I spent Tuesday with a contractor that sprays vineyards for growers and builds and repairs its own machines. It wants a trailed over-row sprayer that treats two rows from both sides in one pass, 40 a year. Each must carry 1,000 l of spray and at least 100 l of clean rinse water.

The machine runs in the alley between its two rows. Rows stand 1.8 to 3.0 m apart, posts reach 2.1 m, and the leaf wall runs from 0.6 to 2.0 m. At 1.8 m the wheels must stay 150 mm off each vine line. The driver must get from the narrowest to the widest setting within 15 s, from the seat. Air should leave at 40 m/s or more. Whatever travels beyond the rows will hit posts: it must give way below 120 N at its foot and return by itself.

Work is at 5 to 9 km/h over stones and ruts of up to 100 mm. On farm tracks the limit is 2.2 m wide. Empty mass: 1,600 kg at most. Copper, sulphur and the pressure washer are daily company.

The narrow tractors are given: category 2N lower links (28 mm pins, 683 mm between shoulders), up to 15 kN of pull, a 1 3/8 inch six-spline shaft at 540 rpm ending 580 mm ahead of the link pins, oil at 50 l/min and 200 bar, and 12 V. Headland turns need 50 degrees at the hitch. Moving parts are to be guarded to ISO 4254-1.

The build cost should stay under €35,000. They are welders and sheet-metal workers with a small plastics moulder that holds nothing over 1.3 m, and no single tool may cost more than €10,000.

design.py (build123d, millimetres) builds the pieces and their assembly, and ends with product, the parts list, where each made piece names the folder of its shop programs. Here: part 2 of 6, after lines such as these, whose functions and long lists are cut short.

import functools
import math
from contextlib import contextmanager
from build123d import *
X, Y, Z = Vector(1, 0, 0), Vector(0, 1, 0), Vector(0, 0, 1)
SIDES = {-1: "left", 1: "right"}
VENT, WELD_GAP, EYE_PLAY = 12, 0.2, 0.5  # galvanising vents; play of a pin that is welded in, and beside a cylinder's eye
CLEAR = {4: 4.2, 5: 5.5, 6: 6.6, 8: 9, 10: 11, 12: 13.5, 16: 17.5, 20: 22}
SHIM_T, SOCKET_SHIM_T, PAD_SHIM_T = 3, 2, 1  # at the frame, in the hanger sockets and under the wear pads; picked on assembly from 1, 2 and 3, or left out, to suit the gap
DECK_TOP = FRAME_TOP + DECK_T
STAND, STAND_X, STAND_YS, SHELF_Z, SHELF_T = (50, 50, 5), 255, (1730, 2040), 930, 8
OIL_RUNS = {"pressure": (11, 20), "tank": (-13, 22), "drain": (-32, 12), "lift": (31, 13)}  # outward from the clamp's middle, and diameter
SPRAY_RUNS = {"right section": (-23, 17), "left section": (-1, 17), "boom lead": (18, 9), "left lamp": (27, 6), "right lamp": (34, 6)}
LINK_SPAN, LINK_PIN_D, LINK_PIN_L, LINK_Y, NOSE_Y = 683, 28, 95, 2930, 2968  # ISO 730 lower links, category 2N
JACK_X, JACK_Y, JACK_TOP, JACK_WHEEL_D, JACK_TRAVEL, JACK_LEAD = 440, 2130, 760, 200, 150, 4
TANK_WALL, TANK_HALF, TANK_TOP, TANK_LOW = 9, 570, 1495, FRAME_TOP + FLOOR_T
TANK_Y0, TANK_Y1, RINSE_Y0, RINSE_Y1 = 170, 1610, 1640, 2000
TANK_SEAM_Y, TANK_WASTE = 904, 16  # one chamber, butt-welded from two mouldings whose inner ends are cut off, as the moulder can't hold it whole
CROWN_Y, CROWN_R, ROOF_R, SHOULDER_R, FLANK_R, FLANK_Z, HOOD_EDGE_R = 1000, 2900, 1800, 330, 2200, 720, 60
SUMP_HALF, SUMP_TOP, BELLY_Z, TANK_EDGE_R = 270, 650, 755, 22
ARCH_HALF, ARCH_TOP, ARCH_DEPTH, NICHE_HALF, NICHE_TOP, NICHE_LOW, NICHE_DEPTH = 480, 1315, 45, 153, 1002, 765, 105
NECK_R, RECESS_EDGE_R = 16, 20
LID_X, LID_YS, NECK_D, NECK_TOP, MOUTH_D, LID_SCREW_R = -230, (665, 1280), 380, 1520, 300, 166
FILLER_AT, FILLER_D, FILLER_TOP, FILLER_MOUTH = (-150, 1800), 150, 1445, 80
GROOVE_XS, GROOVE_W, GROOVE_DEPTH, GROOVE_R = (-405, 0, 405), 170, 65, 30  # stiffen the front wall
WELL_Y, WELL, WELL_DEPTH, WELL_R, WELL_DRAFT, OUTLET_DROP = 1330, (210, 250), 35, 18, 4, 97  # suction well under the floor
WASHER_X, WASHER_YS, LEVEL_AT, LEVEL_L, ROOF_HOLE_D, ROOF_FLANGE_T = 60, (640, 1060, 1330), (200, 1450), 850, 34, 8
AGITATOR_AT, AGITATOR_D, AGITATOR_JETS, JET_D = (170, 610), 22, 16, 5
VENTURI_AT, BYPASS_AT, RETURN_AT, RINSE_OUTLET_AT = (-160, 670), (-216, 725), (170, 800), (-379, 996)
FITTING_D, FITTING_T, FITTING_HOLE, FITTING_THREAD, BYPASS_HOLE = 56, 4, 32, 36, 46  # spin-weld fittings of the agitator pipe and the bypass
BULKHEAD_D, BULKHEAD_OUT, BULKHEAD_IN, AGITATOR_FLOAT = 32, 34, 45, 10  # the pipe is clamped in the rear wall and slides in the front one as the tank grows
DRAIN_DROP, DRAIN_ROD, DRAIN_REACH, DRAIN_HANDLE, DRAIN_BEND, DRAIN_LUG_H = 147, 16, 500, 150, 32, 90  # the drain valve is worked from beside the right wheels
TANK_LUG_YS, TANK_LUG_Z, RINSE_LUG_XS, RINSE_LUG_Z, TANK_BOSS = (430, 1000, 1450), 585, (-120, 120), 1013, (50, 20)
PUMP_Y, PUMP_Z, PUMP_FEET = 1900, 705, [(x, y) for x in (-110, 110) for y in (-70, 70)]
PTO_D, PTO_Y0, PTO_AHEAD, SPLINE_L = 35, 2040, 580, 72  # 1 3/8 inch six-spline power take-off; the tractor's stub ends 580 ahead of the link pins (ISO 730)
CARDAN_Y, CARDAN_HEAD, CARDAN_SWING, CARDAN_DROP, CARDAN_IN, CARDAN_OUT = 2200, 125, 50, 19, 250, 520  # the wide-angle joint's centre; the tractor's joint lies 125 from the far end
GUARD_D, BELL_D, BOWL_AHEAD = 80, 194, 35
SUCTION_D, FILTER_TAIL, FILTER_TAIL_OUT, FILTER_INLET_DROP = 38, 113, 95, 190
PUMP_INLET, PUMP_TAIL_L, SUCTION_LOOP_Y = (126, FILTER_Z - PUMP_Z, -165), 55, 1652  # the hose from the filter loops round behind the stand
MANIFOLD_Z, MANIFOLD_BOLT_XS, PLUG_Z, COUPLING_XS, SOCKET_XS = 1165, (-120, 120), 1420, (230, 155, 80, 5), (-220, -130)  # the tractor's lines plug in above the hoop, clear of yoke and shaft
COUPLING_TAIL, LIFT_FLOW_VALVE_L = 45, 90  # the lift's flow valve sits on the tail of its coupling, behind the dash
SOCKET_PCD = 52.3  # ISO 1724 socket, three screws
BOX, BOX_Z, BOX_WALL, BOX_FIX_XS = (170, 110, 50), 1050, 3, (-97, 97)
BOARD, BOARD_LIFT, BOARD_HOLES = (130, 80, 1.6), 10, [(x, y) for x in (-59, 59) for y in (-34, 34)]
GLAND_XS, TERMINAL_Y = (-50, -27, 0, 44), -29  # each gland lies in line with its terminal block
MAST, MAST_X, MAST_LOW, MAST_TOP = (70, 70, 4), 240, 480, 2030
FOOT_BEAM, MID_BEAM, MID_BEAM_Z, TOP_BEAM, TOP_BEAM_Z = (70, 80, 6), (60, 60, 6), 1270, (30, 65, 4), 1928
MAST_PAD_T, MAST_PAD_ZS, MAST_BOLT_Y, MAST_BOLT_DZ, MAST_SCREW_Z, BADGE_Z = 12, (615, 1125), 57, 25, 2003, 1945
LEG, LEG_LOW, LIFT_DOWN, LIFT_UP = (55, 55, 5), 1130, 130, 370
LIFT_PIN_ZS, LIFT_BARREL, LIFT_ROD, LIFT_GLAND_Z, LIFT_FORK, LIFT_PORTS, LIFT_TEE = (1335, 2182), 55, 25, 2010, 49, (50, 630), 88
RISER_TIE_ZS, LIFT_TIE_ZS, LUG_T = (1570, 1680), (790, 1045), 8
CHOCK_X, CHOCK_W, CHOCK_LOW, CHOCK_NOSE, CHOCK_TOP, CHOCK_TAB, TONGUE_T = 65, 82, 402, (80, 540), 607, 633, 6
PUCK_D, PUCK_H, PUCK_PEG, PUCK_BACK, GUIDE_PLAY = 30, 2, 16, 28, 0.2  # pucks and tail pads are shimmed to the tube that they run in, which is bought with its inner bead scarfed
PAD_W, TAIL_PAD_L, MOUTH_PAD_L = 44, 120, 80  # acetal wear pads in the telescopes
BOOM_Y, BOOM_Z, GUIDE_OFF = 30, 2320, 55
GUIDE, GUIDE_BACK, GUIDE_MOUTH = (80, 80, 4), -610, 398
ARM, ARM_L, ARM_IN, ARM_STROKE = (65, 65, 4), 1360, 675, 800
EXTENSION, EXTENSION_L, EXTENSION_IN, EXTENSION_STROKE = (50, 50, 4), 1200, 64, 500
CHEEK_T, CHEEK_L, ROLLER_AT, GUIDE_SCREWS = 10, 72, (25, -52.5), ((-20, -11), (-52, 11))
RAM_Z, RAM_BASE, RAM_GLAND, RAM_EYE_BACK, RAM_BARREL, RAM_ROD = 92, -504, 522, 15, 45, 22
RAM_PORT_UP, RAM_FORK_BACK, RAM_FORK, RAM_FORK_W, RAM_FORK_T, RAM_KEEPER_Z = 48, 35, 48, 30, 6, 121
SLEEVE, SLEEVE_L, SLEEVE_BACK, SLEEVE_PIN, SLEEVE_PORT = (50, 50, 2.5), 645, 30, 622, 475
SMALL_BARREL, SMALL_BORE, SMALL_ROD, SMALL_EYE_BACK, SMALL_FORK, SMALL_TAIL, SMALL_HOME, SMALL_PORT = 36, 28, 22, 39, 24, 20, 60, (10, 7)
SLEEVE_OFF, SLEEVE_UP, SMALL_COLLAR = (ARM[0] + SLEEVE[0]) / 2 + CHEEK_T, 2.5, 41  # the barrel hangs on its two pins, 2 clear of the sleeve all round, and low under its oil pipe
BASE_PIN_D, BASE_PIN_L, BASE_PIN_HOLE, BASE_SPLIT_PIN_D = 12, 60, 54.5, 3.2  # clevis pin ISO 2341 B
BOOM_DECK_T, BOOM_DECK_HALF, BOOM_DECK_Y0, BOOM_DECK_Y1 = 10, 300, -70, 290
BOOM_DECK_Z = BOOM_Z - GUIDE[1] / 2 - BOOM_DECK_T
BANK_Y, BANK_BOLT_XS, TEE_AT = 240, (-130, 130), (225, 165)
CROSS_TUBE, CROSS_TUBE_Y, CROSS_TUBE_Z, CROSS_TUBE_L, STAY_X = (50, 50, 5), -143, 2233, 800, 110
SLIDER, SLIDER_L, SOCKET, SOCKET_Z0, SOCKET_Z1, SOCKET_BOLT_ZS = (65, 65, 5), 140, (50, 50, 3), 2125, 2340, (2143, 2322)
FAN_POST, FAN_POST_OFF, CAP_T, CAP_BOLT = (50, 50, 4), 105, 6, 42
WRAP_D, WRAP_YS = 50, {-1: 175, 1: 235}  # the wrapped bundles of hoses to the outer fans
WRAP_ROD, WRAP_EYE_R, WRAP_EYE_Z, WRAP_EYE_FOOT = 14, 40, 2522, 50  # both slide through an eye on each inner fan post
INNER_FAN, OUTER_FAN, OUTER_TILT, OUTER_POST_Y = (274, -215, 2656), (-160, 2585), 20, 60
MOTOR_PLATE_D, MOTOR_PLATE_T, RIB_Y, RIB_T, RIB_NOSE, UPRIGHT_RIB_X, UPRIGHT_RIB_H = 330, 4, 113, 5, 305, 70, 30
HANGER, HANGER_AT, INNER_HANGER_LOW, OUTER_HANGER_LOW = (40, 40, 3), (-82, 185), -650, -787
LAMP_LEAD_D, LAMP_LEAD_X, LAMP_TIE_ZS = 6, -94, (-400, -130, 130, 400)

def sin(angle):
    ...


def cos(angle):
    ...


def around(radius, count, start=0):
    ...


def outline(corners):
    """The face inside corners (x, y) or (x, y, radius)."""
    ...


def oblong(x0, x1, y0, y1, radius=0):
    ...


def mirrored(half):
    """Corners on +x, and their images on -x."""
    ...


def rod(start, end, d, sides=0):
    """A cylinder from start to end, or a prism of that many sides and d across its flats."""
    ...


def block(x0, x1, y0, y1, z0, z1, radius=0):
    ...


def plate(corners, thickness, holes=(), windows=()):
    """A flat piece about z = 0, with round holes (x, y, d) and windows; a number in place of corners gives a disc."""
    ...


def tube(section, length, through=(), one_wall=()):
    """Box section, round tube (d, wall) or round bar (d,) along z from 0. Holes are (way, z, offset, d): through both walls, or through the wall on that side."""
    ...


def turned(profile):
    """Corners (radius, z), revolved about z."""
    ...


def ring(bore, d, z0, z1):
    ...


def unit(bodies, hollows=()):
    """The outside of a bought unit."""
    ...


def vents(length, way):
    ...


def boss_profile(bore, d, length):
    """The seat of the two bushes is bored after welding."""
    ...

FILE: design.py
def make_jack_crank():
    top = JACK_TOP
    return unit([rod((0, 0, 430), (0, 0, top + 30), 20), rod((0, 0, top - 18), (0, 0, top - 10.2), 34), rod((0, 0, top + 0.2), (0, 0, top + 8), 34), block(-10, 10, -14, 98, top + 22, top + 32, 6), rod((0, 86, top + 30), (0, 86, top + 105), 24)])


def make_jack_wheel():
    r = JACK_WHEEL_D / 2
    return turned([(10.1, -37.7), (22, -37.7), (22, -8), (r - 32, -8), (r - 32, -30), (r, -30, 20), (r, 30, 20), (r - 32, 30), (r - 32, 8), (22, 8), (22, 37.7), (10.1, 37.7)])


# ---------------------------------------------------------------- Tanks. inset = 0 gives the outside, inset = TANK_WALL the room inside.

def creases(part):
    beside = {}
    for face in part.faces():
        for edge in face.edges():
            beside.setdefault(edge, []).append(face)
    return [edge for edge, faces in beside.items() if len(faces) == 2 and faces[0].normal_at(edge @ 0.5).get_angle(faces[1].normal_at(edge @ 0.5)) > 8]


def hood(inset):
    """Roof, shoulders and flanks: three tangent arcs, swept along the crown."""
    roof, flank = Vector(0, TANK_TOP - ROOF_R), Vector(TANK_HALF - FLANK_R, FLANK_Z)
    apart, way = (flank - roof).length, (flank - roof).normalized()
    along = ((ROOF_R - SHOULDER_R) ** 2 - (FLANK_R - SHOULDER_R) ** 2 + apart ** 2) / (2 * apart)
    shoulder = roof + way * along + way.cross(Z) * math.sqrt((ROOF_R - SHOULDER_R) ** 2 - along ** 2)
    knots = [roof + (shoulder - roof).normalized() * (ROOF_R - inset), flank + (shoulder - flank).normalized() * (FLANK_R - inset), flank + X * (FLANK_R - inset)]
    crown = Axis((0, CROWN_Y, TANK_TOP - CROWN_R), X)
    with BuildPart() as body:
        with BuildSketch(Plane.XZ.offset(-CROWN_Y), mode=Mode.PRIVATE) as section:
            with BuildLine():
                ThreePointArc((-knots[0].X, knots[0].Y), (0, TANK_TOP - inset), knots[0])
                for s in SIDES:
                    a, b, c = ((s * knot.X, knot.Y) for knot in knots)
                    RadiusArc(a, b, s * (SHOULDER_R - inset))
                    RadiusArc(b, c, s * (FLANK_R - inset))
                    Line(c, (c[0], 200))
                Line((-knots[2].X, 200), (knots[2].X, 200))
            make_face()
        revolve(section.sketch.rotate(crown, -35), crown, 70)
    return body.part


def tank_length(inset, y0, y1, underside, rolled=None, grooves=(), waste=None):
    """The hood from y0 to y1 over that underside; the end at y = rolled curls down, the one at y = waste is cut off later, and upright grooves run through the end at y1."""
    with BuildPart() as body:
        add(hood(inset))
        if rolled:
            way = 1 if rolled == y0 else -1
            split(bisect_by=Plane((0, rolled + way * inset, 0), z_dir=Y * way))
            end = body.faces().filter_by(Plane.XZ).sort_by(Axis.Y)[0 if way > 0 else -1]
            fillet([edge for edge in end.edges() if edge.bounding_box().max.Z > 700], HOOD_EDGE_R - inset)
        start, stop = y0 + (-50 if y0 == rolled else inset), y1 + (50 if y1 == rolled else -inset)
        with BuildSketch(Plane.XZ.offset(-start)):
            add(outline(mirrored(underside + [(700, 1700)])))
            if inset:
                offset(amount=-inset)
        extrude(amount=start - stop, mode=Mode.INTERSECT)
        if grooves:
            flanks = ((GROOVE_W / 2, 0), (GROOVE_W / 2 - 40, GROOVE_DEPTH))
            with BuildSketch():
                add(outline([(800, 0), (800, y1)] + [(x + s * half, y1 - deep, GROOVE_R) for x in grooves[::-1] for s in (1, -1) for half, deep in flanks[::s]] + [(-800, y1), (-800, 0)]))
                if inset:
                    offset(amount=-inset)
            extrude(amount=NECK_TOP, mode=Mode.INTERSECT)
        fillet([edge for edge in creases(body.part) if not waste or abs(edge.center().Y - waste) > TANK_WASTE], TANK_EDGE_R - inset)
    return body.part


def with_neck(skin, inset, at, d, top):
    with BuildPart() as body:
        add(turned([(0, 1200), (d / 2 - inset, 1200), (d / 2 - inset, top - inset, NECK_R - inset), (0, top - inset)]).moved(Pos(*at)))
        add(skin)
        foot = [edge for edge in creases(body.part) if (edge.center() - Vector(*at, edge.center().Z)).length < d / 2 + 1 and 1250 < edge.center().Z and edge.geom_type != GeomType.CIRCLE]
        fillet(foot, 16.2 if inset else 8)  # the powder lies a little thicker here
    return body.part


ARCH = mirrored([(ARCH_HALF, 300), (ARCH_HALF - 18, ARCH_TOP - 60, 320), (0, ARCH_TOP, 1000)])


def rear_recesses(inset):
    niche = mirrored([(700, 300), (700, NICHE_LOW), (NICHE_HALF, NICHE_LOW, 35), (NICHE_HALF, NICHE_TOP, NICHE_HALF - 3)])
    for corners, depth in ((ARCH, ARCH_DEPTH), (niche, NICHE_DEPTH)):
        with BuildPart() as recess:
            with BuildSketch(Plane.XZ.offset(-100)):
                add(outline(corners))
                if inset:
                    offset(amount=inset, kind=Kind.INTERSECTION)
            extrude(amount=100 - TANK_Y0 - depth - inset)
            fillet([edge for edge in recess.faces().sort_by(Axis.Y)[-1].edges() if edge.center().Z > 740], 18 + inset)
        yield recess.part


SUMP = [(SUMP_HALF, TANK_LOW, 30), (SUMP_HALF, SUMP_TOP, 45), (700, BELLY_Z + 20)]
SUMP_Y0, REAR_END, FRONT_END = TANK_Y0 + NICHE_DEPTH, TANK_SEAM_Y + TANK_WASTE, TANK_SEAM_Y - TANK_WASTE


@functools.cache
def rear_tank_skin(inset):
    with BuildPart() as body:
        add(with_neck(tank_length(inset, TANK_Y0, REAR_END, SUMP, TANK_Y0, waste=REAR_END), inset, (LID_X, LID_YS[0]), NECK_D, NECK_TOP))
        add(list(rear_recesses(inset)), mode=Mode.SUBTRACT)
        fillet([edge for edge in creases(body.part) if edge.center().Y < TANK_SEAM_Y], RECESS_EDGE_R - inset)
    return body.part


@functools.cache
def front_tank_skin(inset):
    side = inset * (1 - sin(WELL_DRAFT))
    with BuildPart() as well:
        with BuildSketch(Plane.XY.offset(TANK_LOW - WELL_DEPTH + inset)), Locations((0, WELL_Y)):
            RectangleRounded(WELL[0] - 2 * side, WELL[1] - 2 * side, 50 - side)
        extrude(amount=WELL_DEPTH + 20, taper=-WELL_DRAFT)
        fillet(well.faces().sort_by(Axis.Z)[0].edges(), WELL_R - inset)
    with BuildPart() as body:
        add(with_neck(tank_length(inset, FRONT_END, TANK_Y1, SUMP, grooves=GROOVE_XS, waste=FRONT_END), inset, (LID_X, LID_YS[1]), NECK_D, NECK_TOP))
        add(well.part)
        fillet([edge for edge in creases(body.part) if abs(edge.center().Z - TANK_LOW - inset) < 0.1 and edge.center().Y > TANK_SEAM_Y], 14 + inset)
    return body.part


@functools.cache
def rinse_tank_skin(inset):
    return with_neck(tank_length(inset, RINSE_Y0, RINSE_Y1, [(700, SHELF_Z + SHELF_T)], RINSE_Y1), inset, FILLER_AT, FILLER_D, FILLER_TOP)


def roof_z(x, y):
    return TANK_TOP - CROWN_R + math.sqrt((CROWN_R - ROOF_R + math.sqrt(ROOF_R ** 2 - x ** 2)) ** 2 - (y - CROWN_Y) ** 2)


def roof_seat(x, y):
    """A point of the roof, and the way out there."""
    at, crown = Vector(x, y, roof_z(x, y)), Vector(0, CROWN_Y, TANK_TOP - CROWN_R)
    return at, (at - crown - (at - X * x - crown).normalized() * (CROWN_R - ROOF_R)).normalized()


ROOF_SPOTS = [(WASHER_X, y) for y in WASHER_YS] + [LEVEL_AT]


def wall_hole(at, y, way, d):
    return (at[0], y, at[1]), way, d


def chamber_holes(front):
    """Holes as (mouth, way in, diameter), but for the routed fill opening."""
    holes = [(at, -out, ROOF_HOLE_D) for at, out in (roof_seat(x, y) for x, y in ROOF_SPOTS if (y > TANK_SEAM_Y) == front)]
    holes += [((LID_X + x, LID_YS[front] + y, NECK_TOP), -Z, 3.8) for x, y in around(LID_SCREW_R, 6)]
    if front:
        return holes + [wall_hole(at, TANK_Y1, -Y, d) for at, d in ((AGITATOR_AT, FITTING_HOLE), (VENTURI_AT, 40), (BYPASS_AT, BYPASS_HOLE), (RETURN_AT, 26))] + [((0, WELL_Y, TANK_LOW - WELL_DEPTH), Z, 40)]
    return holes + [wall_hole(AGITATOR_AT, SUMP_Y0, Y, FITTING_HOLE)]


def rinse_holes():
    return [((*FILLER_AT, FILLER_TOP), -Z, FILLER_MOUTH), wall_hole(RINSE_OUTLET_AT, RINSE_Y1, -Y, 40)]


def moulded_tank(skin, holes, keep=None):
    with BuildPart() as piece:
        add(skin(0))
        add(skin(TANK_WALL), mode=Mode.SUBTRACT)
        add([rod(Vector(at) - way * 5, Vector(at) + way * (TANK_WALL + 5), d) for at, way, d in holes], mode=Mode.SUBTRACT)
        if keep:
            split(bisect_by=Plane((0, TANK_SEAM_Y, 0), z_dir=keep))
    return piece.part


def make_rear_tank():
    return moulded_tank(rear_tank_skin, chamber_holes(False) + [((LID_X, LID_YS[0], NECK_TOP), -Z, MOUTH_D)], -Y)


def make_front_tank():
    return moulded_tank(front_tank_skin, chamber_holes(True) + [((LID_X, LID_YS[1], NECK_TOP), -Z, MOUTH_D)], Y)


def make_rinse_tank():
    return moulded_tank(rinse_tank_skin, rinse_holes())


def make_lid_ring():
    body = turned([(MOUTH_D / 2 - 10, 0), (NECK_D / 2 - 6, 0), (NECK_D / 2 - 6, 5), (MOUTH_D / 2 + 8, 5), (MOUTH_D / 2 + 8, 12), (MOUTH_D / 2, 12), (MOUTH_D / 2, 3), (MOUTH_D / 2 - 10, 3)])
    return unit([body], [rod((x, y, 0), (x, y, 5), 5.2) for x, y in around(LID_SCREW_R, 6)])


def make_strainer():
    r = MOUTH_D / 2 - 11
    return turned([(0, -220), (r - 25, -220), (r, 3), (r + 9, 3), (r + 9, 5), (r - 2, 5), (r - 27, -218), (0, -218)])


def make_lid():
    r = MOUTH_D / 2
    dish = turned([(20, 5.5), (r, 5.5), (r, 12), (NECK_D / 2 - 4, 12), (NECK_D / 2 - 4, 17, 3), (20, 22)])
    grips = [Rot(0, 0, a) * Solid.extrude(Plane.XZ.offset(-7) * outline([(60, 16), (160, 16), (135, 28, 10), (70, 28, 4)]), -Y * 14) for a in (20, 110, 200, 290)]
    return unit([dish, *grips])


def make_lid_vent():
    return turned([(0, 8), (20, 8), (20, 22), (52, 22), (50, 33, 5), (0, 34)])


def make_filler_cap():
    r = FILLER_MOUTH / 2
    return turned([(1.5, 0), (r - 4, 0), (r - 4, -12), (r + 1, -12), (r + 1, 0), (r + 18, 0), (r + 16, 22, 5), (1.5, 24)])


def make_tank_boss():
    return unit([turned([(0, 0), (TANK_BOSS[0] / 2, 0), (TANK_BOSS[0] / 2, 5), (16, TANK_BOSS[1]), (0, TANK_BOSS[1])])], [rod((0, 0, 2), (0, 0, TANK_BOSS[1]), 12)])


def make_roof_flange():
    return turned([(12, -TANK_WALL), (ROOF_HOLE_D / 2, -TANK_WALL), (ROOF_HOLE_D / 2, 0), (28, 0), (28, ROOF_FLANGE_T - 3), (22, ROOF_FLANGE_T), (12, ROOF_FLANGE_T)])


WASHER_TAIL = Vector(36, 0, ROOF_FLANGE_T + 11)


def barbed(start, end, d):
    """A hose tail with two barbs behind its mouth at end."""
    way = (Vector(end) - Vector(start)).normalized()
    return [rod(start, end, d)] + [Solid.make_cone(d / 2 + 1, d / 2, 6, Plane(Vector(end) - way * back, z_dir=way)) for back in (7, 15)]


def tank_washer(ways):
    tails = [rod((0, 0, ROOF_FLANGE_T), (0, 0, ROOF_FLANGE_T + 20), 30, 6)] + [part for s in ways for part in barbed(Z * WASHER_TAIL.Z, (s * WASHER_TAIL.X, 0, WASHER_TAIL.Z), 12)]
    return unit([rod((0, 0, -16), (0, 0, ROOF_FLANGE_T), 24), rod((0, 0, -110), (0, 0, -16), 14), rod((0, 0, -145), (0, 0, -110), 22), *tails])


def make_tank_washer():
    return tank_washer(SIDES)


def make_last_tank_washer():
    """Has an elbow in place of the tee, and so ends the line."""
    return tank_washer([1])


OUTLET_REACH = 75


def make_tank_outlet():
    """Flush with the floor of the well: the suction hose goes on toward x, the drain valve underneath."""
    low = Z * OUTLET_DROP
    body = [rod((0, 0, 0), (0, 0, 6), 70), rod((0, 0, -TANK_WALL), low + Z * 20, 39.6), *barbed(low, low + X * OUTLET_REACH, SUCTION_D), rod(low, Z * DRAIN_DROP, AGITATOR_D)]
    return unit(body, [rod((0, 0, -TANK_WALL), low + Z * 16, 31), rod(low, low + X * OUTLET_REACH, 30), rod(low, Z * DRAIN_DROP, 16)])


TAIL_L = 45


def make_rinse_outlet():
    body = [rod((0, 0, 0), (0, 0, 5), 64), rod((0, 0, -TANK_WALL), (0, 0, 0), 39.6), *barbed((0, 0, 0), (0, 0, TAIL_L), SUCTION_D)]
    return unit(body, [rod((0, 0, -TANK_WALL), (0, 0, TAIL_L), SUCTION_D - 6)])


BYPASS_FLANGE_T, CHECK_THREAD_L, CHECK_L = 8, 12, 63


def make_bypass_flange():
    bore, r = FITTING_THREAD / 2, BYPASS_HOLE / 2 - 0.2
    return turned([(bore, -TANK_WALL), (r, -TANK_WALL), (r, 0), (r + 10, 0), (r + 10, BYPASS_FLANGE_T - 3), (r + 4, BYPASS_FLANGE_T), (bore, BYPASS_FLANGE_T)])


def make_check_valve():
    """Passes liquid from its tail to its thread only."""
    body = [rod((0, 0, -CHECK_THREAD_L), (0, 0, 0), FITTING_THREAD), rod((0, 0, 0), (0, 0, 14), 46, 6), rod((0, 0, 14), (0, 0, 26), 40), *barbed((0, 0, 26), (0, 0, CHECK_L), 25)]
    return unit(body, [rod((0, 0, -CHECK_THREAD_L), (0, 0, CHECK_L), 19)])


VALVE_OUT = 52


def make_return_elbow():
    bend = Z * VALVE_OUT
    body = [rod((0, 0, 0), (0, 0, 5), 51), rod((0, 0, -TANK_WALL), bend + Z * 14, 25.6), *barbed(bend, bend + X * TAIL_L, 25)]
    return unit(body, [rod((0, 0, -TANK_WALL), bend + Z * 10, 19), rod(bend, bend + X * TAIL_L, 19)])


def make_venturi():
    body = turned([(5, 50), (8, 50), (9, 43), (8, 43), (9, 35), (8, 35), (8, 6), (34, 6), (34, 0), (19.8, 0), (19.8, -30), (12, -70), (19, -170), (16, -170), (8, -70), (2, -30), (5, 0)])
    return unit([body], [rod((-20, 0, -52), (20, 0, -52), 10)])  # the jet draws the tank's liquid in through the cross hole


PIPE_BORE, GLAND_NECK, GLAND_NUT = AGITATOR_D + 0.4, 15, (6, 19)


def make_pipe_gland():
    bore, r, neck = PIPE_BORE / 2, FITTING_HOLE / 2 - 0.2, FITTING_THREAD / 2
    return turned([(bore, -TANK_WALL), (r, -TANK_WALL), (r, 0), (FITTING_D / 2, 0), (FITTING_D / 2, FITTING_T), (neck, FITTING_T), (neck, GLAND_NECK), (bore, GLAND_NECK)])


def make_pipe_gland_nut():
    """With its seal and grip ring."""
    low, top = GLAND_NUT
    return unit([rod((0, 0, low), (0, 0, top), 46, 6)], [rod((0, 0, low), (0, 0, GLAND_NECK), FITTING_THREAD), rod((0, 0, low), (0, 0, top), AGITATOR_D)])


def make_pipe_bulkhead():
    """The pipe ends in the socket inside the tank, so that nothing slides in the wall; the diverter goes on the spigot outside."""
    r, mouth, way = FITTING_HOLE / 2 - 0.2, -TANK_WALL - BULKHEAD_IN, AGITATOR_D / 2 - 2
    return turned([(PIPE_BORE / 2, mouth + 8), (r - 1.5, mouth), (r, mouth), (r, 0), (FITTING_D / 2, 0), (FITTING_D / 2, FITTING_T), (BULKHEAD_D / 2, FITTING_T), (BULKHEAD_D / 2, BULKHEAD_OUT),
                   (way, BULKHEAD_OUT), (way, -TANK_WALL), (PIPE_BORE / 2, -TANK_WALL)])


AGITATOR_Y0, AGITATOR_Y1 = SUMP_Y0 - 48, TANK_Y1 - TANK_WALL - AGITATOR_FLOAT


def make_agitator_pipe():
    jets = [(X if k % 2 else -Y, 110 + 80 * k, 0, JET_D) for k in range(AGITATOR_JETS)]
    return tube((AGITATOR_D, 2), AGITATOR_Y1 - AGITATOR_Y0, one_wall=jets)


BALL_AT, VALVE_L, DIVERTER_L, STEM_SOCKET, STEM_BOLT_X = 18, 80, 62, (55, 90, 26), 72
DRAIN_Z = TANK_LOW - WELL_DEPTH - DRAIN_DROP - BALL_AT


def spindle(x0, x1, d, sides=0):
    return rod((x0, 0, BALL_AT), (x1, 0, BALL_AT), d, sides)


def make_ball_valve():
    """Compression socket toward -z, spindle along x."""
    body = [rod((0, 0, -28), (0, 0, 62), 40), spindle(-34, 48, 60), rod((0, 0, 62), (0, 0, VALVE_L), 19)]
    return unit(body, [rod((0, 0, -28), (0, 0, 0), AGITATOR_D), rod((0, 0, 0), (0, 0, VALVE_L), 14), spindle(20, 48, 14)])


def make_valve_knob():
    return unit([spindle(20, 52, 14), spindle(48.2, 84, 56, 8)])


def make_valve_cap():
    return turned([(9.3, VALVE_L - 16), (15, VALVE_L - 16), (15, VALVE_L + 2, 2), (0, VALVE_L + 2), (0, VALVE_L), (9.3, VALVE_L)])


def make_drain_stem():
    floor, mouth, flats = STEM_SOCKET
    return unit([spindle(20, 52, 14), spindle(48.2, mouth, flats, 4)], [spindle(floor, mouth, DRAIN_ROD + 0.3), rod((STEM_BOLT_X, -flats, BALL_AT), (STEM_BOLT_X, flats, BALL_AT), CLEAR[5])])


def make_drain_handle():
    """Along z from the valve's stem. Its grip stands upright when the drain is shut, and is turned forward to open it."""
    length, bolt = DRAIN_REACH - STEM_SOCKET[0], STEM_BOLT_X - STEM_SOCKET[0]
    with BuildPart() as piece:
        with BuildLine(Plane.XZ):
            FilletPolyline((0, 0), (0, length), (DRAIN_HANDLE, length), radius=DRAIN_BEND)
        with BuildSketch():
            Circle(DRAIN_ROD / 2)
        sweep()
        add(rod((0, -DRAIN_ROD, bolt), (0, DRAIN_ROD, bolt), CLEAR[5]), mode=Mode.SUBTRACT)
    return piece.part


def make_diverter_valve():
    """Takes the regulator's spill at its thread, and passes it to the socket or to the side port, toward y. Its ports overlap, so that it never shuts."""
    side = (0, VALVE_OUT + 10, BALL_AT)
    body = [rod((0, 0, -28), (0, 0, DIVERTER_L), 48), spindle(-34, 48, 60), *barbed((0, 0, BALL_AT), side, 25)]
    ports = [rod((0, 0, -28), (0, 0, 0), BULKHEAD_D), rod((0, 0, DIVERTER_L - CHECK_THREAD_L - 2), (0, 0, DIVERTER_L), FITTING_THREAD)]
    return unit(body, ports + [rod((0, 0, 0), (0, 0, DIVERTER_L), 18), rod((0, 0, BALL_AT), side, 18), spindle(20, 48, 14)])


def make_level_gauge():
    head = [rod((0, 0, -TANK_WALL), (0, 0, ROOF_FLANGE_T), 24), rod((0, 0, ROOF_FLANGE_T), (0, 0, 16), 30, 6), rod((0, 0, 16), (0, 0, 32), 60)]
    return unit([*head, rod((0, 0, -LEVEL_L), (0, 0, 0), 8), rod((0, 0, 20 - LEVEL_L), (0, 0, 130 - LEVEL_L), 22)])


# ---------------------------------------------------------------- Pump, filters, manifold and junction box

def spline(z0, z1, play=0):
    ribs = [Rot(0, 0, a) * block(-PTO_D / 2 + 0.6 - play, PTO_D / 2 - 0.6 + play, -4.3 - play, 4.3 + play, z0, z1) for a in (0, 60, 120)]
    return unit([rod((0, 0, z0), (0, 0, z1), 29 + 2 * play), *ribs])


PUMP_TAIL_WAY = Vector(1, 0, -1).normalized()

def make_pump():
    """Shaft along z, y up. The suction elbow is held on the rear ring by a fly nut."""
    low, knee = DECK_TOP - PUMP_Z, Vector(PUMP_INLET)
    heads = [Rot(0, 0, a) * part for a in (45, 135, 225, 315) for part in (rod((60, 0, 0), (150, 0, 0), 105), rod((145, 0, 0), (172, 0, 0), 138, 8), rod((152, 0, -95), (152, 0, 95), 26))]
    rings = [ring(266, 340, z - 14, z + 14) for z in (-95, 95)]
    feet = [block(-135, 135, low, low + 18, z - 22, z + 22) for z in (-70, 70)] + [block(-45, 45, low + 10, -60, -80, 80)]
    inlet = [rod(knee - Z * 14, knee + Z * 65, SUCTION_D + 4), rod(knee + Z * 33, knee + Z * 53, 56, 8), *barbed(knee, knee + PUMP_TAIL_WAY * PUMP_TAIL_L, SUCTION_D)]
    ports = [*inlet, rod((-150, 55, 95), (-150, 55, 150), 25), rod((0, 80, 0), (0, 140, 0), 30), Pos(0, 160, 0) * Solid.make_sphere(48)]
    holes = [rod((x, low, z), (x, low + 18, z), 12) for x, z in PUMP_FEET] + [rod((0, 0, -80), (0, 0, 125), 40.1), rod((0, 0, -60), (0, 0, 60), 90)]
    return unit([rod((0, 0, -100), (0, 0, 100), 190), rod((0, 0, 100), (0, 0, 125), 110), *heads, *rings, *feet, *ports], holes)


CARDAN_LOCK = PTO_Y0 + 22 - CARDAN_Y
CARDAN_L = LINK_Y + PTO_AHEAD + SPLINE_L - CARDAN_HEAD - CARDAN_Y  # between the joints, hitched and running straight
TUBE_L, GUARD_RING = 900, 110  # of the sliding tubes and of the guards' bearings, each from its own joint


def make_pump_guard():
    """A bowl over the whole joint; it overlaps the bell of the shaft's guard by more than the 50 of ISO 4254-1."""
    r, joint = (GUARD_D / 2 + BOWL_AHEAD * sin(CARDAN_SWING)) / cos(CARDAN_SWING), CARDAN_Y - PUMP_Y
    bowl = turned([(55, 112), (r - 12, 112), (r + 3, 190), (r + 3, joint + BOWL_AHEAD), (r, joint + BOWL_AHEAD), (r, 191), (r - 14.5, 115), (55, 115)])
    eye = block(-4, 4, r, r + 20, joint - 15, joint + 15)
    return unit([bowl, eye], [rod((60, 0, joint + CARDAN_LOCK), (r + 5, 0, joint + CARDAN_LOCK), 11), rod((-4, r + 11, joint), (4, r + 11, joint), 8)])


def make_pump_shaft():
    start = PTO_Y0 - PUMP_Y
    return unit([rod((0, 0, -79), (0, 0, start), 40), rod((0, 10, -59.8), (0, 10, 59.8), 66), spline(start, start + SPLINE_L - 2)])


def joint_fork(pins, way):
    """Its pins lie along pins through the origin, and its hub toward z * way."""
    arms = [part for s in SIDES for part in (rod((s * 42, 0, 0), (s * 54, 0, 0), 36), block(s * 48 - 6, s * 48 + 6, -15, 15, 0, 70))]
    fork = unit([*arms, block(-54, 54, -15, 15, 60, 74), rod((0, 0, 66), (0, 0, 90), 56)], [rod((-54, 0, 0), (54, 0, 0), 24.1)])
    return Plane((0, 0, 0), x_dir=pins, z_dir=Z * way) * fork


def make_cardan_yoke():
    """Along z from the joint's centre, as are the shaft's other parts."""
    back = PTO_Y0 - CARDAN_Y
    return unit([joint_fork(X, -1), rod((0, 0, back), (0, 0, -80), 60)], [spline(back, back + SPLINE_L, 0.05), rod((0, 0, CARDAN_LOCK), (30, 0, CARDAN_LOCK), 10)])


def make_cardan_cross():
    return unit([rod(way * -reach, way * reach, d) for way in (X, Y) for reach, d in ((54, 24), (41.8, 30))] + [rod((0, 0, -18), (0, 0, 18), 46)])


def guard_bearing(z):
    """The groove in which a guard rides."""
    return [rod((0, 0, z - 20), (0, 0, z + 20), 56)] + [rod((0, 0, z + s * 5.2), (0, 0, z + s * 11), 64) for s in SIDES]


def make_cardan_shaft():
    return unit([joint_fork(Y, 1), *guard_bearing(GUARD_RING), rod((0, 0, GUARD_RING), (0, 0, TUBE_L), 34, 4)], [rod((0, 0, 2 * GUARD_RING), (0, 0, TUBE_L), 26, 4)])


def make_cardan_sleeve():
    end = CARDAN_L + CARDAN_HEAD
    head = [Pos(0, 0, CARDAN_L) * part for part in (joint_fork(Y, -1), joint_fork(X, 1), rod((-50, 0, 0), (50, 0, 0), 30), rod((0, -50, 0), (0, 50, 0), 30))]
    body = [*head, rod((0, 0, end - SPLINE_L - 8), (0, 0, end), 60), *guard_bearing(CARDAN_L - GUARD_RING), rod((0, 0, TUBE_L - CARDAN_OUT), (0, 0, CARDAN_L - GUARD_RING - 10), 42, 4)]
    return unit(body, [rod((0, 0, TUBE_L - CARDAN_OUT), (0, 0, TUBE_L + CARDAN_IN), 34.3, 4), spline(end - SPLINE_L, end, 0.05)])


def make_cardan_guard():
    r, bell = GUARD_D / 2, BELL_D / 2
    with BuildPart() as piece:
        Sphere(bell, arc_size1=-15, align=None)
        add(rod((0, 0, bell - 20), (0, 0, TUBE_L - 20), GUARD_D))
        add(block(-4, 4, r - 2, r + 18, TUBE_L / 3 - 12, TUBE_L / 3 + 12) - rod((-4, r + 9, TUBE_L / 3), (4, r + 9, TUBE_L / 3), 8))  # eye for the chain
        Sphere(bell - 3, mode=Mode.SUBTRACT)
        add(rod((0, 0, 0), (0, 0, TUBE_L), GUARD_D - 6) - ring(56.3, GUARD_D, GUARD_RING - 5, GUARD_RING + 5), mode=Mode.SUBTRACT)
    return piece.part


def make_cardan_front_guard():
    r, mouth, seat = GUARD_D / 2 - 3.5, TUBE_L - CARDAN_OUT, CARDAN_L - GUARD_RING
    return turned([(r - 3, mouth), (r, mouth), (r, seat + 12), (72, seat + 26), (76, CARDAN_L + 70), (73, CARDAN_L + 70), (69, seat + 28.5), (r - 3, seat + 13.5),
                   (r - 3, seat + 5), (28.15, seat + 5), (28.15, seat - 5), (r - 3, seat - 5)])


def make_suction_filter():
    """z stands off the panel, y up, x rearward. Its two inlets lie low, and its outlet over the rear one."""
    body = [block(-62, 62, 38, 72, 0, 14), rod((0, -215, 85), (0, 50, 85), 130), rod((0, -80, 85), (0, -45, 85), 150), block(-30, 30, 38, 60, 10, 60), rod((0, 50, 85), (0, 85, 85), 50, 6)]
    tails = [part for s, y in ((-1, -FILTER_INLET_DROP), (1, -FILTER_INLET_DROP), (1, 0)) for part in barbed((0, y, FILTER_TAIL_OUT), (s * FILTER_TAIL, y, FILTER_TAIL_OUT), SUCTION_D)]
    return unit(body + tails, [rod((x, 55, 0), (x, 55, 14), 8) for x in (-45, 45)])


def make_hand_wash_can():
    """Its filler looks up and outward, clear of the rinse tank."""
    neck, way = Vector(0, 120, 165), Vector(0, 1, 1).normalized()
    body = [block(-140, 140, -150, 150, 0, 195, 25), rod(neck, neck + way * 75, 65), rod((0, -120, 195), (0, -120, 240), 24), rod((0, -155, 227), (0, -100, 227), 16)]
    return unit(body, [block(-136, 136, -146, 146, 4, 191, 21) - block(-85, 85, -15, 15, 0, 17)] + [rod((x, 0, 0), (x, 0, 14), 8) for x in (-70, 70)])


MANIFOLD_PORTS = {"feed": -205, "return": -155, "washers": -120, "right section": 115, "left section": 140, "venturi": 170, "bypass": 205}
VALVE_XS, REDUCER_X = (-185, -15, 50, 115), -100


def make_manifold():
    """Pressure filter, relief valve, regulator, gauge, main and section valves, and the reducer ahead of the two hand taps, on one rail; z stands off the plate, y up."""
    body = [block(-225, 225, -22, 22, 0, 100, 4), rod((-205, -85, 72), (-205, 0, 72), 52), rod((185, 20, 65), (185, 75, 65), 18), rod((185, 100, 50), (185, 100, 85), 63)]
    body += [rod((x, 20, 55), (x, 55, 55), 40, 6) for x in VALVE_XS] + [rod((x, -50, 82), (x, -20, 82), 20) for name, x in MANIFOLD_PORTS.items() if name != "feed"]
    body += [rod((REDUCER_X, 20, 55), (REDUCER_X, 95, 55), 44), rod((REDUCER_X, 95, 55), (REDUCER_X, 120, 55), 22, 6)] + [rod((MANIFOLD_PORTS[tap], 0, 100), (MANIFOLD_PORTS[tap], 0, 120), 30, 8) for tap in ("washers", "venturi")]
    return unit(body, [rod((x, 0, 0), (x, 0, 20), 10) for x in MANIFOLD_BOLT_XS] + [rod((x, 40, 55), (x, 55, 55), 20) for x in VALVE_XS])


def make_valve_drive():
    return unit([rod((0, 0, -14), (0, 0, 0), 20), block(-26, 26, -30, 30, 0, 75, 8)])


def make_oil_coupling():
    return turned([(5, -COUPLING_TAIL), (8, -COUPLING_TAIL), (8, -20), (10, -20), (10, 0), (17, 0), (17, 12), (14, 12), (14, 22), (19, 22), (19, 58), (10.3, 58), (10.3, 30), (5, 30)])


def make_lift_flow_valve():
    """Meters the lift's oil both ways, whatever the load; with its union nut and the ferrule of its hose."""
    body = [rod((0, 0, -12), (0, 0, 6), 19, 6), rod((0, 0, 14), (0, 0, LIFT_FLOW_VALVE_L - 22), 22, 6), rod((0, 0, 0), (0, 0, LIFT_FLOW_VALVE_L), 17)]
    return unit(body, [rod((0, 0, -12), (0, 0, 0), 16), rod((0, 0, 0), (0, 0, LIFT_FLOW_VALVE_L), 6)])


def make_bulkhead_nut():
    return unit([rod((0, 0, 0), (0, 0, 7), 27, 6)], [rod((0, 0, 0), (0, 0, 7), 20)])


def make_light_socket():
    body = turned([(6.5, -20), (7.9, -20), (7.9, 0), (33, 0), (33, 6), (21, 6), (21, 48), (18.5, 48), (18.5, 14), (6.5, 14)])
    return unit([body], [rod((x, y, 0), (x, y, 6), CLEAR[5]) for x, y in around(SOCKET_PCD / 2, 3, 60)])


def make_control_socket():
    return turned([(4, -20), (10, -20), (10, 0), (30, 0), (30, 6), (24, 8), (24, 48), (18.5, 48), (18.5, 14), (4, 14)])


LID_SCREWS = [(x * (BOX[0] / 2 - 7), y * (BOX[1] / 2 - 7)) for x in SIDES for y in SIDES]
GLAND_UP = BOARD_LIFT + 7


def make_junction_box():
    x, y, high = BOX[0] / 2, BOX[1] / 2, BOX[2]
    with BuildPart() as piece:
        add(block(-x, x, -y, y, 0, high, 7))
        add(block(-x + BOX_WALL, x - BOX_WALL, -y + BOX_WALL, y - BOX_WALL, BOX_WALL, high, 4), mode=Mode.SUBTRACT)
        add(block(-x - 22, x + 22, -12, 12, 0, BOX_WALL, 5))
        for spots, d, top, thread in ((BOARD_HOLES, 7, BOARD_LIFT, 3), (LID_SCREWS, 11, high, 4)):
            add([rod((u, v, 1), (u, v, top), d) for u, v in spots])
            add([rod((u, v, top - 2.8 * thread), (u, v, top), thread) for u, v in spots], mode=Mode.SUBTRACT)
        add([rod((u, 0, 0), (u, 0, BOX_WALL), CLEAR[5]) for u in BOX_FIX_XS] + [rod((u, -y, GLAND_UP), (u, -y + BOX_WALL, GLAND_UP), 16) for u in GLAND_XS], mode=Mode.SUBTRACT)
    return piece.part


def make_junction_lid():
    return plate(oblong(-BOX[0] / 2, BOX[0] / 2, -BOX[1] / 2, BOX[1] / 2, 7), 4, [(x, y, 4.5) for x, y in LID_SCREWS])


def make_relay_board():
    with BuildPart() as piece:
        with BuildSketch():
            Rectangle(*BOARD[:2])
            with Locations(*BOARD_HOLES):
                Circle(1.6, mode=Mode.SUBTRACT)
        extrude(amount=BOARD[2])
    return piece.part


def make_gland():
    return unit([rod((0, 0, -8), (0, 0, 0), 16), rod((0, 0, 0), (0, 0, 3.5), 19, 6), turned([(0, 3), (7.6, 3), (7.6, 5.5), (10.6, 5.5), (10.6, 20), (7.6, 25), (0, 25)])], [rod((0, 0, -8), (0, 0, 25), 9)])


# ---------------------------------------------------------------- Mast and carriage

BETWEEN_POSTS = 2 * MAST_X - MAST[0]
FOUR_WAYS = (X, Y, -X, -Y)


def make_mast_tube():
    length = MAST_TOP - MAST_LOW
    return tube(MAST, length, [(way, MAST_SCREW_Z - MAST_LOW, 0, 21) for way in (X, Y)])


def make_foot_beam():
    return tube(FOOT_BEAM, BETWEEN_POSTS, one_wall=vents(BETWEEN_POSTS, X))


def make_middle_beam():
    return tube(MID_BEAM, BETWEEN_POSTS, one_wall=vents(BETWEEN_POSTS, -Y))


def make_top_beam():
    return tube(TOP_BEAM, 2 * MAST_X + 40)


def mast_pad(thickness):
    return plate(oblong(-22, MAST_BOLT_Y + 24, -55, 55, 6), thickness, [(MAST_BOLT_Y, s * MAST_BOLT_DZ, CLEAR[12]) for s in SIDES])


def make_mast_pad():
    return mast_pad(MAST_PAD_T)


def make_mast_shim():
    return mast_pad(SHIM_T)


def make_mast_strap():
    return plate(oblong(-56, 56, -26, 26, 5), 8, [(s * 45, 0, 8) for s in SIDES])


def lug(reach, d, width=50):
    """Welded along y = 0, with its pin at y = reach."""
    return mirrored([(width / 2, 0), (d + 3, reach + d + 3, d + 2)]), [(0, reach, d + 0.5)]


def make_lift_foot_lug():
    corners, holes = lug(LIFT_PIN_ZS[0] - MID_BEAM_Z - MID_BEAM[1] / 2, 20, 48)
    return plate(corners, LUG_T, holes)


def make_lift_head_lug():
    corners, holes = lug(BOOM_DECK_Z - LIFT_PIN_ZS[1], 20, 100)
    return plate(corners, LUG_T, holes)


def make_chock_tongue():
    return plate(oblong(-15, 15, MAST_LOW + 20, CHOCK_TOP + 3, 4), TONGUE_T)


def make_chock():
    """x runs rearward from its sole, y up."""
    nose, high = CHOCK_NOSE
    seat = MAST_LOW + FOOT_BEAM[1]
    with BuildPart() as piece:
        with BuildSketch():
            with BuildLine():
                Polyline((nose, high), (12, CHOCK_TOP), (-27, CHOCK_TOP), (-27, seat), (0, seat), (0, CHOCK_LOW), (14, CHOCK_LOW))
                RadiusArc((14, CHOCK_LOW), (nose, high), 210)
            make_face()
        extrude(amount=CHOCK_W / 2, both=True)
        add(Solid.extrude(Plane.YZ * outline(oblong(CHOCK_TOP - 10, CHOCK_TAB, -18, 18, 9)), X * 10))
        add(block(-10, TONGUE_T - 10.04, seat, CHOCK_TOP, -14.98, 14.98), mode=Mode.SUBTRACT)
    return piece.part


def make_leg():
    return tube(LEG, BOOM_DECK_Z - LEG_LOW, [(way, PUCK_BACK, 0, PUCK_PEG) for way in (X, Y)])


def make_puck():
    peg, r = PUCK_PEG / 2 + 0.05, PUCK_D / 2
    return turned([(0, -5), (peg - 0.5, -5), (peg, -4.5), (peg, 0), (r, 0), (r, PUCK_H - 0.5), (r - 0.5, PUCK_H), (0, PUCK_H)])


def make_puck_shim():
    return plate(PUCK_D, PAD_SHIM_T, [(0, 0, PUCK_PEG + 0.5)])


def hose_tie(hose_d, section=MAST, width=9):
    """Round a box section and the hoses that lie on its +y face."""
    half, r = section[0] / 2, 2 * section[2]
    loop = lambda out: block(-half - out, half + out, -half - out, half + hose_d + out, -width / 2, width / 2, r + out)
    return unit([loop(1.5), block(half, half + width - 1, half - 6, half + 4, -width / 2 - 1.5, width / 2 + 1.5)], [loop(0)])


def make_riser_tie():
    return hose_tie(OIL_RUNS["tank"][1] + SPRAY_RUNS["left section"][1])


def make_lift_hose_tie():
    return hose_tie(OIL_RUNS["lift"][1])


def make_lamp_lead_tie():
    return hose_tie(LAMP_LEAD_D, HANGER, 5)


def make_boom_deck():
    holes = [(s * MAST_X, 0, 25) for s in SIDES] + [(x, BANK_Y, CLEAR[10]) for x in BANK_BOLT_XS] + [(s * TEE_AT[0], TEE_AT[1], CLEAR[8]) for s in SIDES]
    return plate(mirrored([(BOOM_DECK_HALF, BOOM_DECK_Y0, 8), (BOOM_DECK_HALF, 150, 20), (190, BOOM_DECK_Y1, 20)]), BOOM_DECK_T, holes)


def make_cross_stay():
    front, low = CROSS_TUBE_Y + CROSS_TUBE[0] / 2, CROSS_TUBE_Z - 16
    return plate([(front, low), (front + 50, low, 20), (60, BOOM_DECK_Z - 14, 5), (60, BOOM_DECK_Z), (front + 25, BOOM_DECK_Z), (front, CROSS_TUBE_Z + 16)], 10)


def make_cross_tube():
    return tube(CROSS_TUBE, CROSS_TUBE_L)


def make_slider():
    return tube(SLIDER, SLIDER_L, one_wall=[(Y, SLIDER_L / 2 + s * 40, 0, 13) for s in SIDES])


def make_slider_wing():
    return plate(mirrored([(SLIDER_L / 2, 0), (SLIDER_L / 2, 8), (32, 40)]), 6)


def make_hanger_socket():
    return tube(SOCKET, SOCKET_Z1 - SOCKET_Z0, [(Y, z - SOCKET_Z0, 0, CLEAR[10]) for z in SOCKET_BOLT_ZS])


def make_socket_shim():
    half = HANGER[0] / 2 - 2 * HANGER[2]
    return plate(oblong(-half, half, 0, SOCKET_Z1 - SOCKET_Z0, 3), SOCKET_SHIM_T, [(0, z - SOCKET_Z0, CLEAR[10]) for z in SOCKET_BOLT_ZS])


def post_top(fan_z):
    return fan_z - RIB_Y - RIB_T / 2 - CAP_T


INNER_POST_LOW, OUTER_POST_LOW = BOOM_Z + GUIDE[1] / 2, BOOM_Z + 30


def make_inner_fan_post():
    return tube(FAN_POST, post_top(INNER_FAN[2]) - INNER_POST_LOW - CAP_T)


def make_outer_fan_post():
    return tube(FAN_POST, post_top(OUTER_FAN[1]) - OUTER_POST_LOW)


def make_post_cap():
    return plate(oblong(-CAP_BOLT - 14, CAP_BOLT + 14, -31, 31, 6), CAP_T, [(0, 0, 16)] + [(s * CAP_BOLT, 0, CLEAR[8]) for s in SIDES])


WRAP_EYE_X = INNER_FAN[0] - FAN_POST_OFF + (FAN_POST[0] + WRAP_ROD) / 2
WRAP_EYE_RUNS = ((WRAP_EYE_FOOT, -90), (WRAP_YS[1] - BOOM_Y - WRAP_EYE_R, 180), (WRAP_YS[1] - WRAP_YS[-1], 60), (2 * WRAP_ROD, 0))  # each straight, and the bend after it


def make_wrap_eye():
    """x forward and y up from its foot, which lies along the post."""
    with BuildPart() as piece:
        with BuildLine():
            at, way = Vector(), Y
            for straight, bend in WRAP_EYE_RUNS:
                run = Line(at, at + way * straight)
                if bend:
                    run = JernArc(run @ 1, way, WRAP_EYE_R, bend)
                at, way = run @ 1, run % 1
        with BuildSketch(Plane.XZ):
            Circle(WRAP_ROD / 2)
        sweep()
    return piece.part


BANK_PORTS = {"pressure": (140, 45), "tank": (110, 22), "drain": (80, 45), "left fan": (45, 22), "left drain": (20, 45), "left inner drain": (-10, 22), "right drain": (-40, 45), "right fan": (-70, 22),
              "right inner drain": (-100, 45), "plug": (-135, 40)}
BANK_H, RAM_PORTS, FLOW_VALVE_L = 65, [(x, y) for y in (-20, 20) for x in (127, 153)], 58


def make_spray_tee():
    return unit([block(-20, 20, -15, 15, -34, 0, 4), rod((-50, 0, -22), (50, 0, -22), 13), rod((0, 0, -22), (0, 45, -22), 17)], [rod((0, 0, -12), (0, 0, 0), 8)])


def make_valve_bank():
    """Four 4/3 sections with pilot checks; for the fans an on/off valve, and a flow valve with its knob and a coasting check."""
    *coils, knob = [(x, y) for x in range(-96, 97, 48) for y in (-21, 21)]
    tops = [rod((*at, BANK_H), (*at, 125), 34) for at in coils] + [rod((*knob, BANK_H), (*knob, 100), 22, 6), rod((*knob, 100), (*knob, 120), 36, 8)]
    nipples = [rod((x, 45, z), (x, 60, z), 20, 6) for x, z in BANK_PORTS.values()]
    holes = [rod((x, 0, 0), (x, 0, 22), 10) for x in BANK_BOLT_XS] + [rod((s * x, y, BANK_H - 12), (s * x, y, BANK_H), 12) for s in SIDES for x, y in RAM_PORTS]
    return unit([block(-165, 165, -45, 45, 0, BANK_H, 4), *tops, *nipples], holes)


def make_flow_valve():
    """Meters the oil that goes to a cylinder, whatever the load, and lets it back freely; with the ferrule of its hose."""
    return unit([rod((0, 0, -10), (0, 0, 0), 12), rod((0, 0, 0), (0, 0, 38), 17, 6), rod((0, 0, 38), (0, 0, FLOW_VALVE_L), 15)])


# ---------------------------------------------------------------- Cylinders: along z from the base pin, pins along x, the arms' ports toward y, the lift's toward x

def eye(z, d, width, pin):
    return rod((-width / 2, 0, z), (width / 2, 0, z), d), rod((-width, 0, z), (width, 0, z), pin + 0.1)


def barrel(d, rod_d, gland, piston, stroke, base, base_holes, fittings):
    """piston: where the piston's back face lies when the rod is home."""
    room = [rod((0, 0, piston), (0, 0, piston + stroke + 30), d - 10), rod((0, 0, piston), (0, 0, gland), rod_d + 0.1)]
    return unit([*base, *fittings], room + base_holes)


def piston_rod(bore, rod_d, piston, tip, eye_d, eye_w, pin):
    boss, hole = eye(tip, eye_d, eye_w, pin)
    return unit([rod((0, 0, piston), (0, 0, piston + 30), bore - 0.1), rod((0, 0, piston), (0, 0, tip), rod_d), boss], [hole])


def port(z, way):
    return [rod((0, 0, z), (0, RAM_PORT_UP + 10, z), 17, 6), rod((0, RAM_PORT_UP, z), (0, RAM_PORT_UP, z + way * 70), 13)]


LIFT_GLAND, LIFT_HOME = LIFT_GLAND_Z - LIFT_PIN_ZS[0], 100
LIFT_CLOSED = LIFT_PIN_ZS[1] - LIFT_PIN_ZS[0] - LIFT_DOWN


LIFT_PIPE_X = LIFT_BARREL / 2 + 26


def make_lift_barrel():
    boss, hole = eye(0, 44, LIFT_FORK - 2 * EYE_PLAY, 20)
    nipples = [rod((0, 0, z), (LIFT_PIPE_X - 14, 0, z), 20) for z in LIFT_PORTS]
    body = [boss, block(-18, 18, -16, 16, 0, 34), turned([(0, 26), (22, 26), (LIFT_BARREL / 2, 36), (LIFT_BARREL / 2, LIFT_GLAND), (0, LIFT_GLAND)])]
    return barrel(LIFT_BARREL, LIFT_ROD, LIFT_GLAND, LIFT_HOME, LIFT_DOWN + LIFT_UP, body, [hole], nipples)


def make_lift_valve():
    """Hose-burst valve and tee at the foot, leak-off pipe with its check valve from the head."""
    x, (low, top) = LIFT_PIPE_X, LIFT_PORTS
    elbows = [rod((x - 14, 0, z), (x + 10, 0, z), 19, 6) for z in LIFT_PORTS]
    tee = [rod((x, 0, low), (x, 0, LIFT_TEE + 30), 17, 6), rod((x, 0, LIFT_TEE), (x + 45, 0, LIFT_TEE), 14)]
    return unit([*elbows, rod((x, 0, low), (x, 0, top), 10), rod((x, 0, top - 130), (x, 0, top - 55), 24, 6), *tee])


def make_lift_rod():
    tip = LIFT_CLOSED
    return unit([rod((0, 0, LIFT_HOME), (0, 0, LIFT_HOME + 30), LIFT_BARREL - 10.1), rod((0, 0, LIFT_HOME), (0, 0, tip - 36), LIFT_ROD)])


def make_lift_eye():
    boss, hole = eye(LIFT_CLOSED, 44, LIFT_FORK - 2 * EYE_PLAY, 20)
    return unit([boss, rod((0, 0, LIFT_CLOSED - 36), (0, 0, LIFT_CLOSED), 30)], [hole])


RAM_HOME, RAM_L = 150, RAM_GLAND - RAM_BASE


def make_arm_barrel():
    boss, hole = eye(0, 36, GUIDE[0] - 2 * EYE_PLAY, 16)
    body = [boss, rod((0, 0, 0), (0, 0, 30), 30), rod((0, 0, 24), (0, 0, RAM_L), RAM_BARREL)]
    return barrel(RAM_BARREL, RAM_ROD, RAM_L, RAM_HOME, ARM_STROKE, body, [hole], port(60, 1) + port(RAM_L - 35, -1))


def make_arm_rod():
    return piston_rod(RAM_BARREL - 10, RAM_ROD, RAM_HOME, ARM_IN - RAM_EYE_BACK - RAM_BASE, 34, ARM[0] - 2 * EYE_PLAY, 16)


SMALL_TOP, SMALL_PORT_AT, BASE_PORT_UP = SLEEVE_UP + SMALL_COLLAR / 2, SLEEVE_PIN - SLEEVE_PORT, 11


def make_extension_barrel():
    """Double-acting: the port in the tail feeds the piston's back, and the port on top feeds the rod's side through a pipe in the sleeve's corner."""
    (d, deep), half = SMALL_PORT, SMALL_COLLAR / 2
    back, front = SMALL_HOME - 6, SMALL_HOME + EXTENSION_STROKE + 36
    collars = [block(-half, half, SLEEVE_UP - half, SMALL_TOP, z0, z1, 4) for z0, z1 in ((-SMALL_TAIL, 20), (SMALL_PORT_AT - 15, SMALL_PORT_AT + 15), (front - 12, SLEEVE_PIN))]
    start, end = Vector(15, 18, SMALL_PORT_AT), Vector(15, 18, front - 3)
    room = [rod((0, 0, back), (0, 0, front), SMALL_BORE), rod((0, 0, back), (0, 0, SLEEVE_PIN), SMALL_ROD + 0.1), rod((-half, 0, 0), (half, 0, 0), BASE_PIN_D + 0.1)]
    rod_side = [rod((0, SMALL_TOP - deep, SMALL_PORT_AT), (0, SMALL_TOP, SMALL_PORT_AT), d), rod((0, start.Y + 1, start.Z), start + (3, 1, 0), 4), rod(start, end, 5), rod(end, Z * end.Z, 4)]
    piston_side = [rod((0, BASE_PORT_UP, -SMALL_TAIL), (0, BASE_PORT_UP, deep - SMALL_TAIL), d), rod((0, BASE_PORT_UP, -SMALL_TAIL), (0, BASE_PORT_UP, back), 5)]
    return unit([rod((0, 0, 0), (0, 0, SLEEVE_PIN - 5), SMALL_BARREL - 0.2), *collars, rod(start, end, 8)], room + rod_side + piston_side)


def make_extension_rod():
    return piston_rod(SMALL_BORE, SMALL_ROD, SMALL_HOME, SLEEVE_PIN + SLEEVE_BACK + EXTENSION_IN - SMALL_EYE_BACK, 32, SMALL_FORK - 2 * EYE_PLAY, 12)


def make_base_pin():
    return unit([shank(BASE_PIN_D, BASE_PIN_L), rod((0, 0, 0), (0, 0, 4), 20)], [rod((0, -BASE_PIN_D, -BASE_PIN_HOLE), (0, BASE_PIN_D, -BASE_PIN_HOLE), BASE_SPLIT_PIN_D)])


BANJO_UP, BANJO_REACH, NIPPLE_L = 24, 66, 50


def make_banjo():
    d, deep = SMALL_PORT
    tail = [rod((0, 0, BANJO_UP), (30, 0, BANJO_UP), 10), rod((20, 0, BANJO_UP), (30, 0, BANJO_UP), 14, 6), rod((30, 0, BANJO_UP), (BANJO_REACH, 0, BANJO_UP), 15)]
    return unit([rod((0, 0, 1 - deep), (0, 0, 0), d), rod((0, 0, 0), (0, 0, 14), 15), rod((0, 0, 14), (0, 0, BANJO_UP + 12), 19, 6), *tail], [rod((0, 0, -deep), (0, 0, BANJO_UP), 5), rod((0, 0, BANJO_UP), (BANJO_REACH, 0, BANJO_UP), 5)])


def make_hose_nipple():
    d, deep = SMALL_PORT
    return unit([rod((0, 0, 1 - deep), (0, 0, 0), d), rod((0, 0, 0), (0, 0, 16), 14, 6), rod((0, 0, 16), (0, 0, NIPPLE_L), 15)], [rod((0, 0, -deep), (0, 0, NIPPLE_L), 5)])


# ---------------------------------------------------------------- Telescopes. In the tubes x points to the brass screws, y up, z outward.

def guide_screw_holes(mouth):
    return [(way, mouth + along, up, d) for along, up in GUIDE_SCREWS for way, d in ((X, 21), (-X, 11))]


TAIL_PUCKS = (PUCK_BACK, TAIL_PAD_L - PUCK_BACK)


def tail_holes():
    return [(way, z, 0, PUCK_PEG) for way in (X, Y) for z in TAIL_PUCKS]


def make_tail_pad():
    """Lies across the tube's flat, keyed to it by two pucks."""
    return plate(oblong(0, TAIL_PAD_L, -PAD_W / 2, PAD_W / 2, 6), PUCK_H, [(x, 0, PUCK_D + 0.2) for x in TAIL_PUCKS])


def make_tail_shim():
    return plate(oblong(0, TAIL_PAD_L, -PAD_W / 2, PAD_W / 2, 6), PAD_SHIM_T, [(x, 0, PUCK_PEG + 0.5) for x in TAIL_PUCKS])


def make_mouth_pad():
    """Hangs on the roller's pin; the brass screws set its tongue against the inner tube."""
    (x, z), half = ROLLER_AT, PAD_W / 2
    corners = [(-MOUTH_PAD_L, half, 6), (-MOUTH_PAD_L, -half, 6), (3, -half, 2), (3, z - 17, 12), (x + 17, z - 17, 15), (x + 17, z + 19, 12), (20, z + 19, 4), (14, -half + 8), (2, half, 4)]
    return plate(corners, PUCK_H, [(x, z, 16.5)])


def make_guide_tube():
    reach_holes = [(X, -GUIDE_MOUTH - along - GUIDE_BACK, up, 12) for along, up in GUIDE_SCREWS]  # for the key of the other guide's inner screws
    return tube(GUIDE, GUIDE_MOUTH - GUIDE_BACK, reach_holes, guide_screw_holes(GUIDE_MOUTH - GUIDE_BACK))


def make_arm_tube():
    return tube(ARM, ARM_L, tail_holes(), guide_screw_holes(ARM_L))


def make_extension_tube():
    return tube(EXTENSION, EXTENSION_L, tail_holes())


def cheek(top, screw_d, pin_d=0):
    x, z = ROLLER_AT
    corners = [(-CHEEK_L, -22, 8), (-22, z - 21, 15), (x + 21, z - 21, 20), (x + 21, z + 21, 20), (0, z + 21), *([(0, 50), (10, top - 30, 20), (10, top, 15)] if pin_d else [(0, top, 8)]), (-CHEEK_L, top, 8)]
    return plate(corners, CHEEK_T, [(x, z, 16.5)] + [(*at, screw_d) for at in GUIDE_SCREWS] + [(-RAM_EYE_BACK, RAM_Z, pin_d)] * bool(pin_d))


def make_guide_cheek():
    return cheek(34, 21)


def make_tapped_guide_cheek():
    return cheek(34, 10)


def make_arm_cheek():
    return cheek(RAM_Z + 22, 21, 16.5)


def make_tapped_arm_cheek():
    return cheek(RAM_Z + 22, 10, 16.5)


def roller(inner):
    """Carries the inner tube, between the mouth pads."""
    return turned(boss_profile(16.2, 2 * (-ROLLER_AT[1] - inner[1] / 2 - 0.1), inner[0]))


def make_arm_roller():
    return roller(ARM)


def make_extension_roller():
    return roller(EXTENSION)


def make_ram_plate():
    return plate([(-556, -28, 6), (-395, -28, 6), (-395, 40, 10), (-425, RAM_Z + 22, 10), (-556, RAM_Z + 22, 8)], CHEEK_T, [(RAM_BASE, RAM_Z, 16.5), (-455, 8, 10), (-440, RAM_Z, 8)])


def make_ram_fork():
    """A pair of these and their pin keep the long barrel from lifting or bowing."""
    high = RAM_KEEPER_Z - GUIDE[1] / 2
    return plate(mirrored([(RAM_FORK_W / 2, 0), (RAM_FORK_W / 2, high + 15, 8)]), RAM_FORK_T, [(0, high, 12.5)])


def make_ram_sleeve():
    return tube(SLEEVE, SLEEVE_L, [(X, SLEEVE_L - SLEEVE_PIN, -SLEEVE_UP, BASE_PIN_D + 0.5)], [(Y, SLEEVE_L - SLEEVE_PORT, 0, 20)])
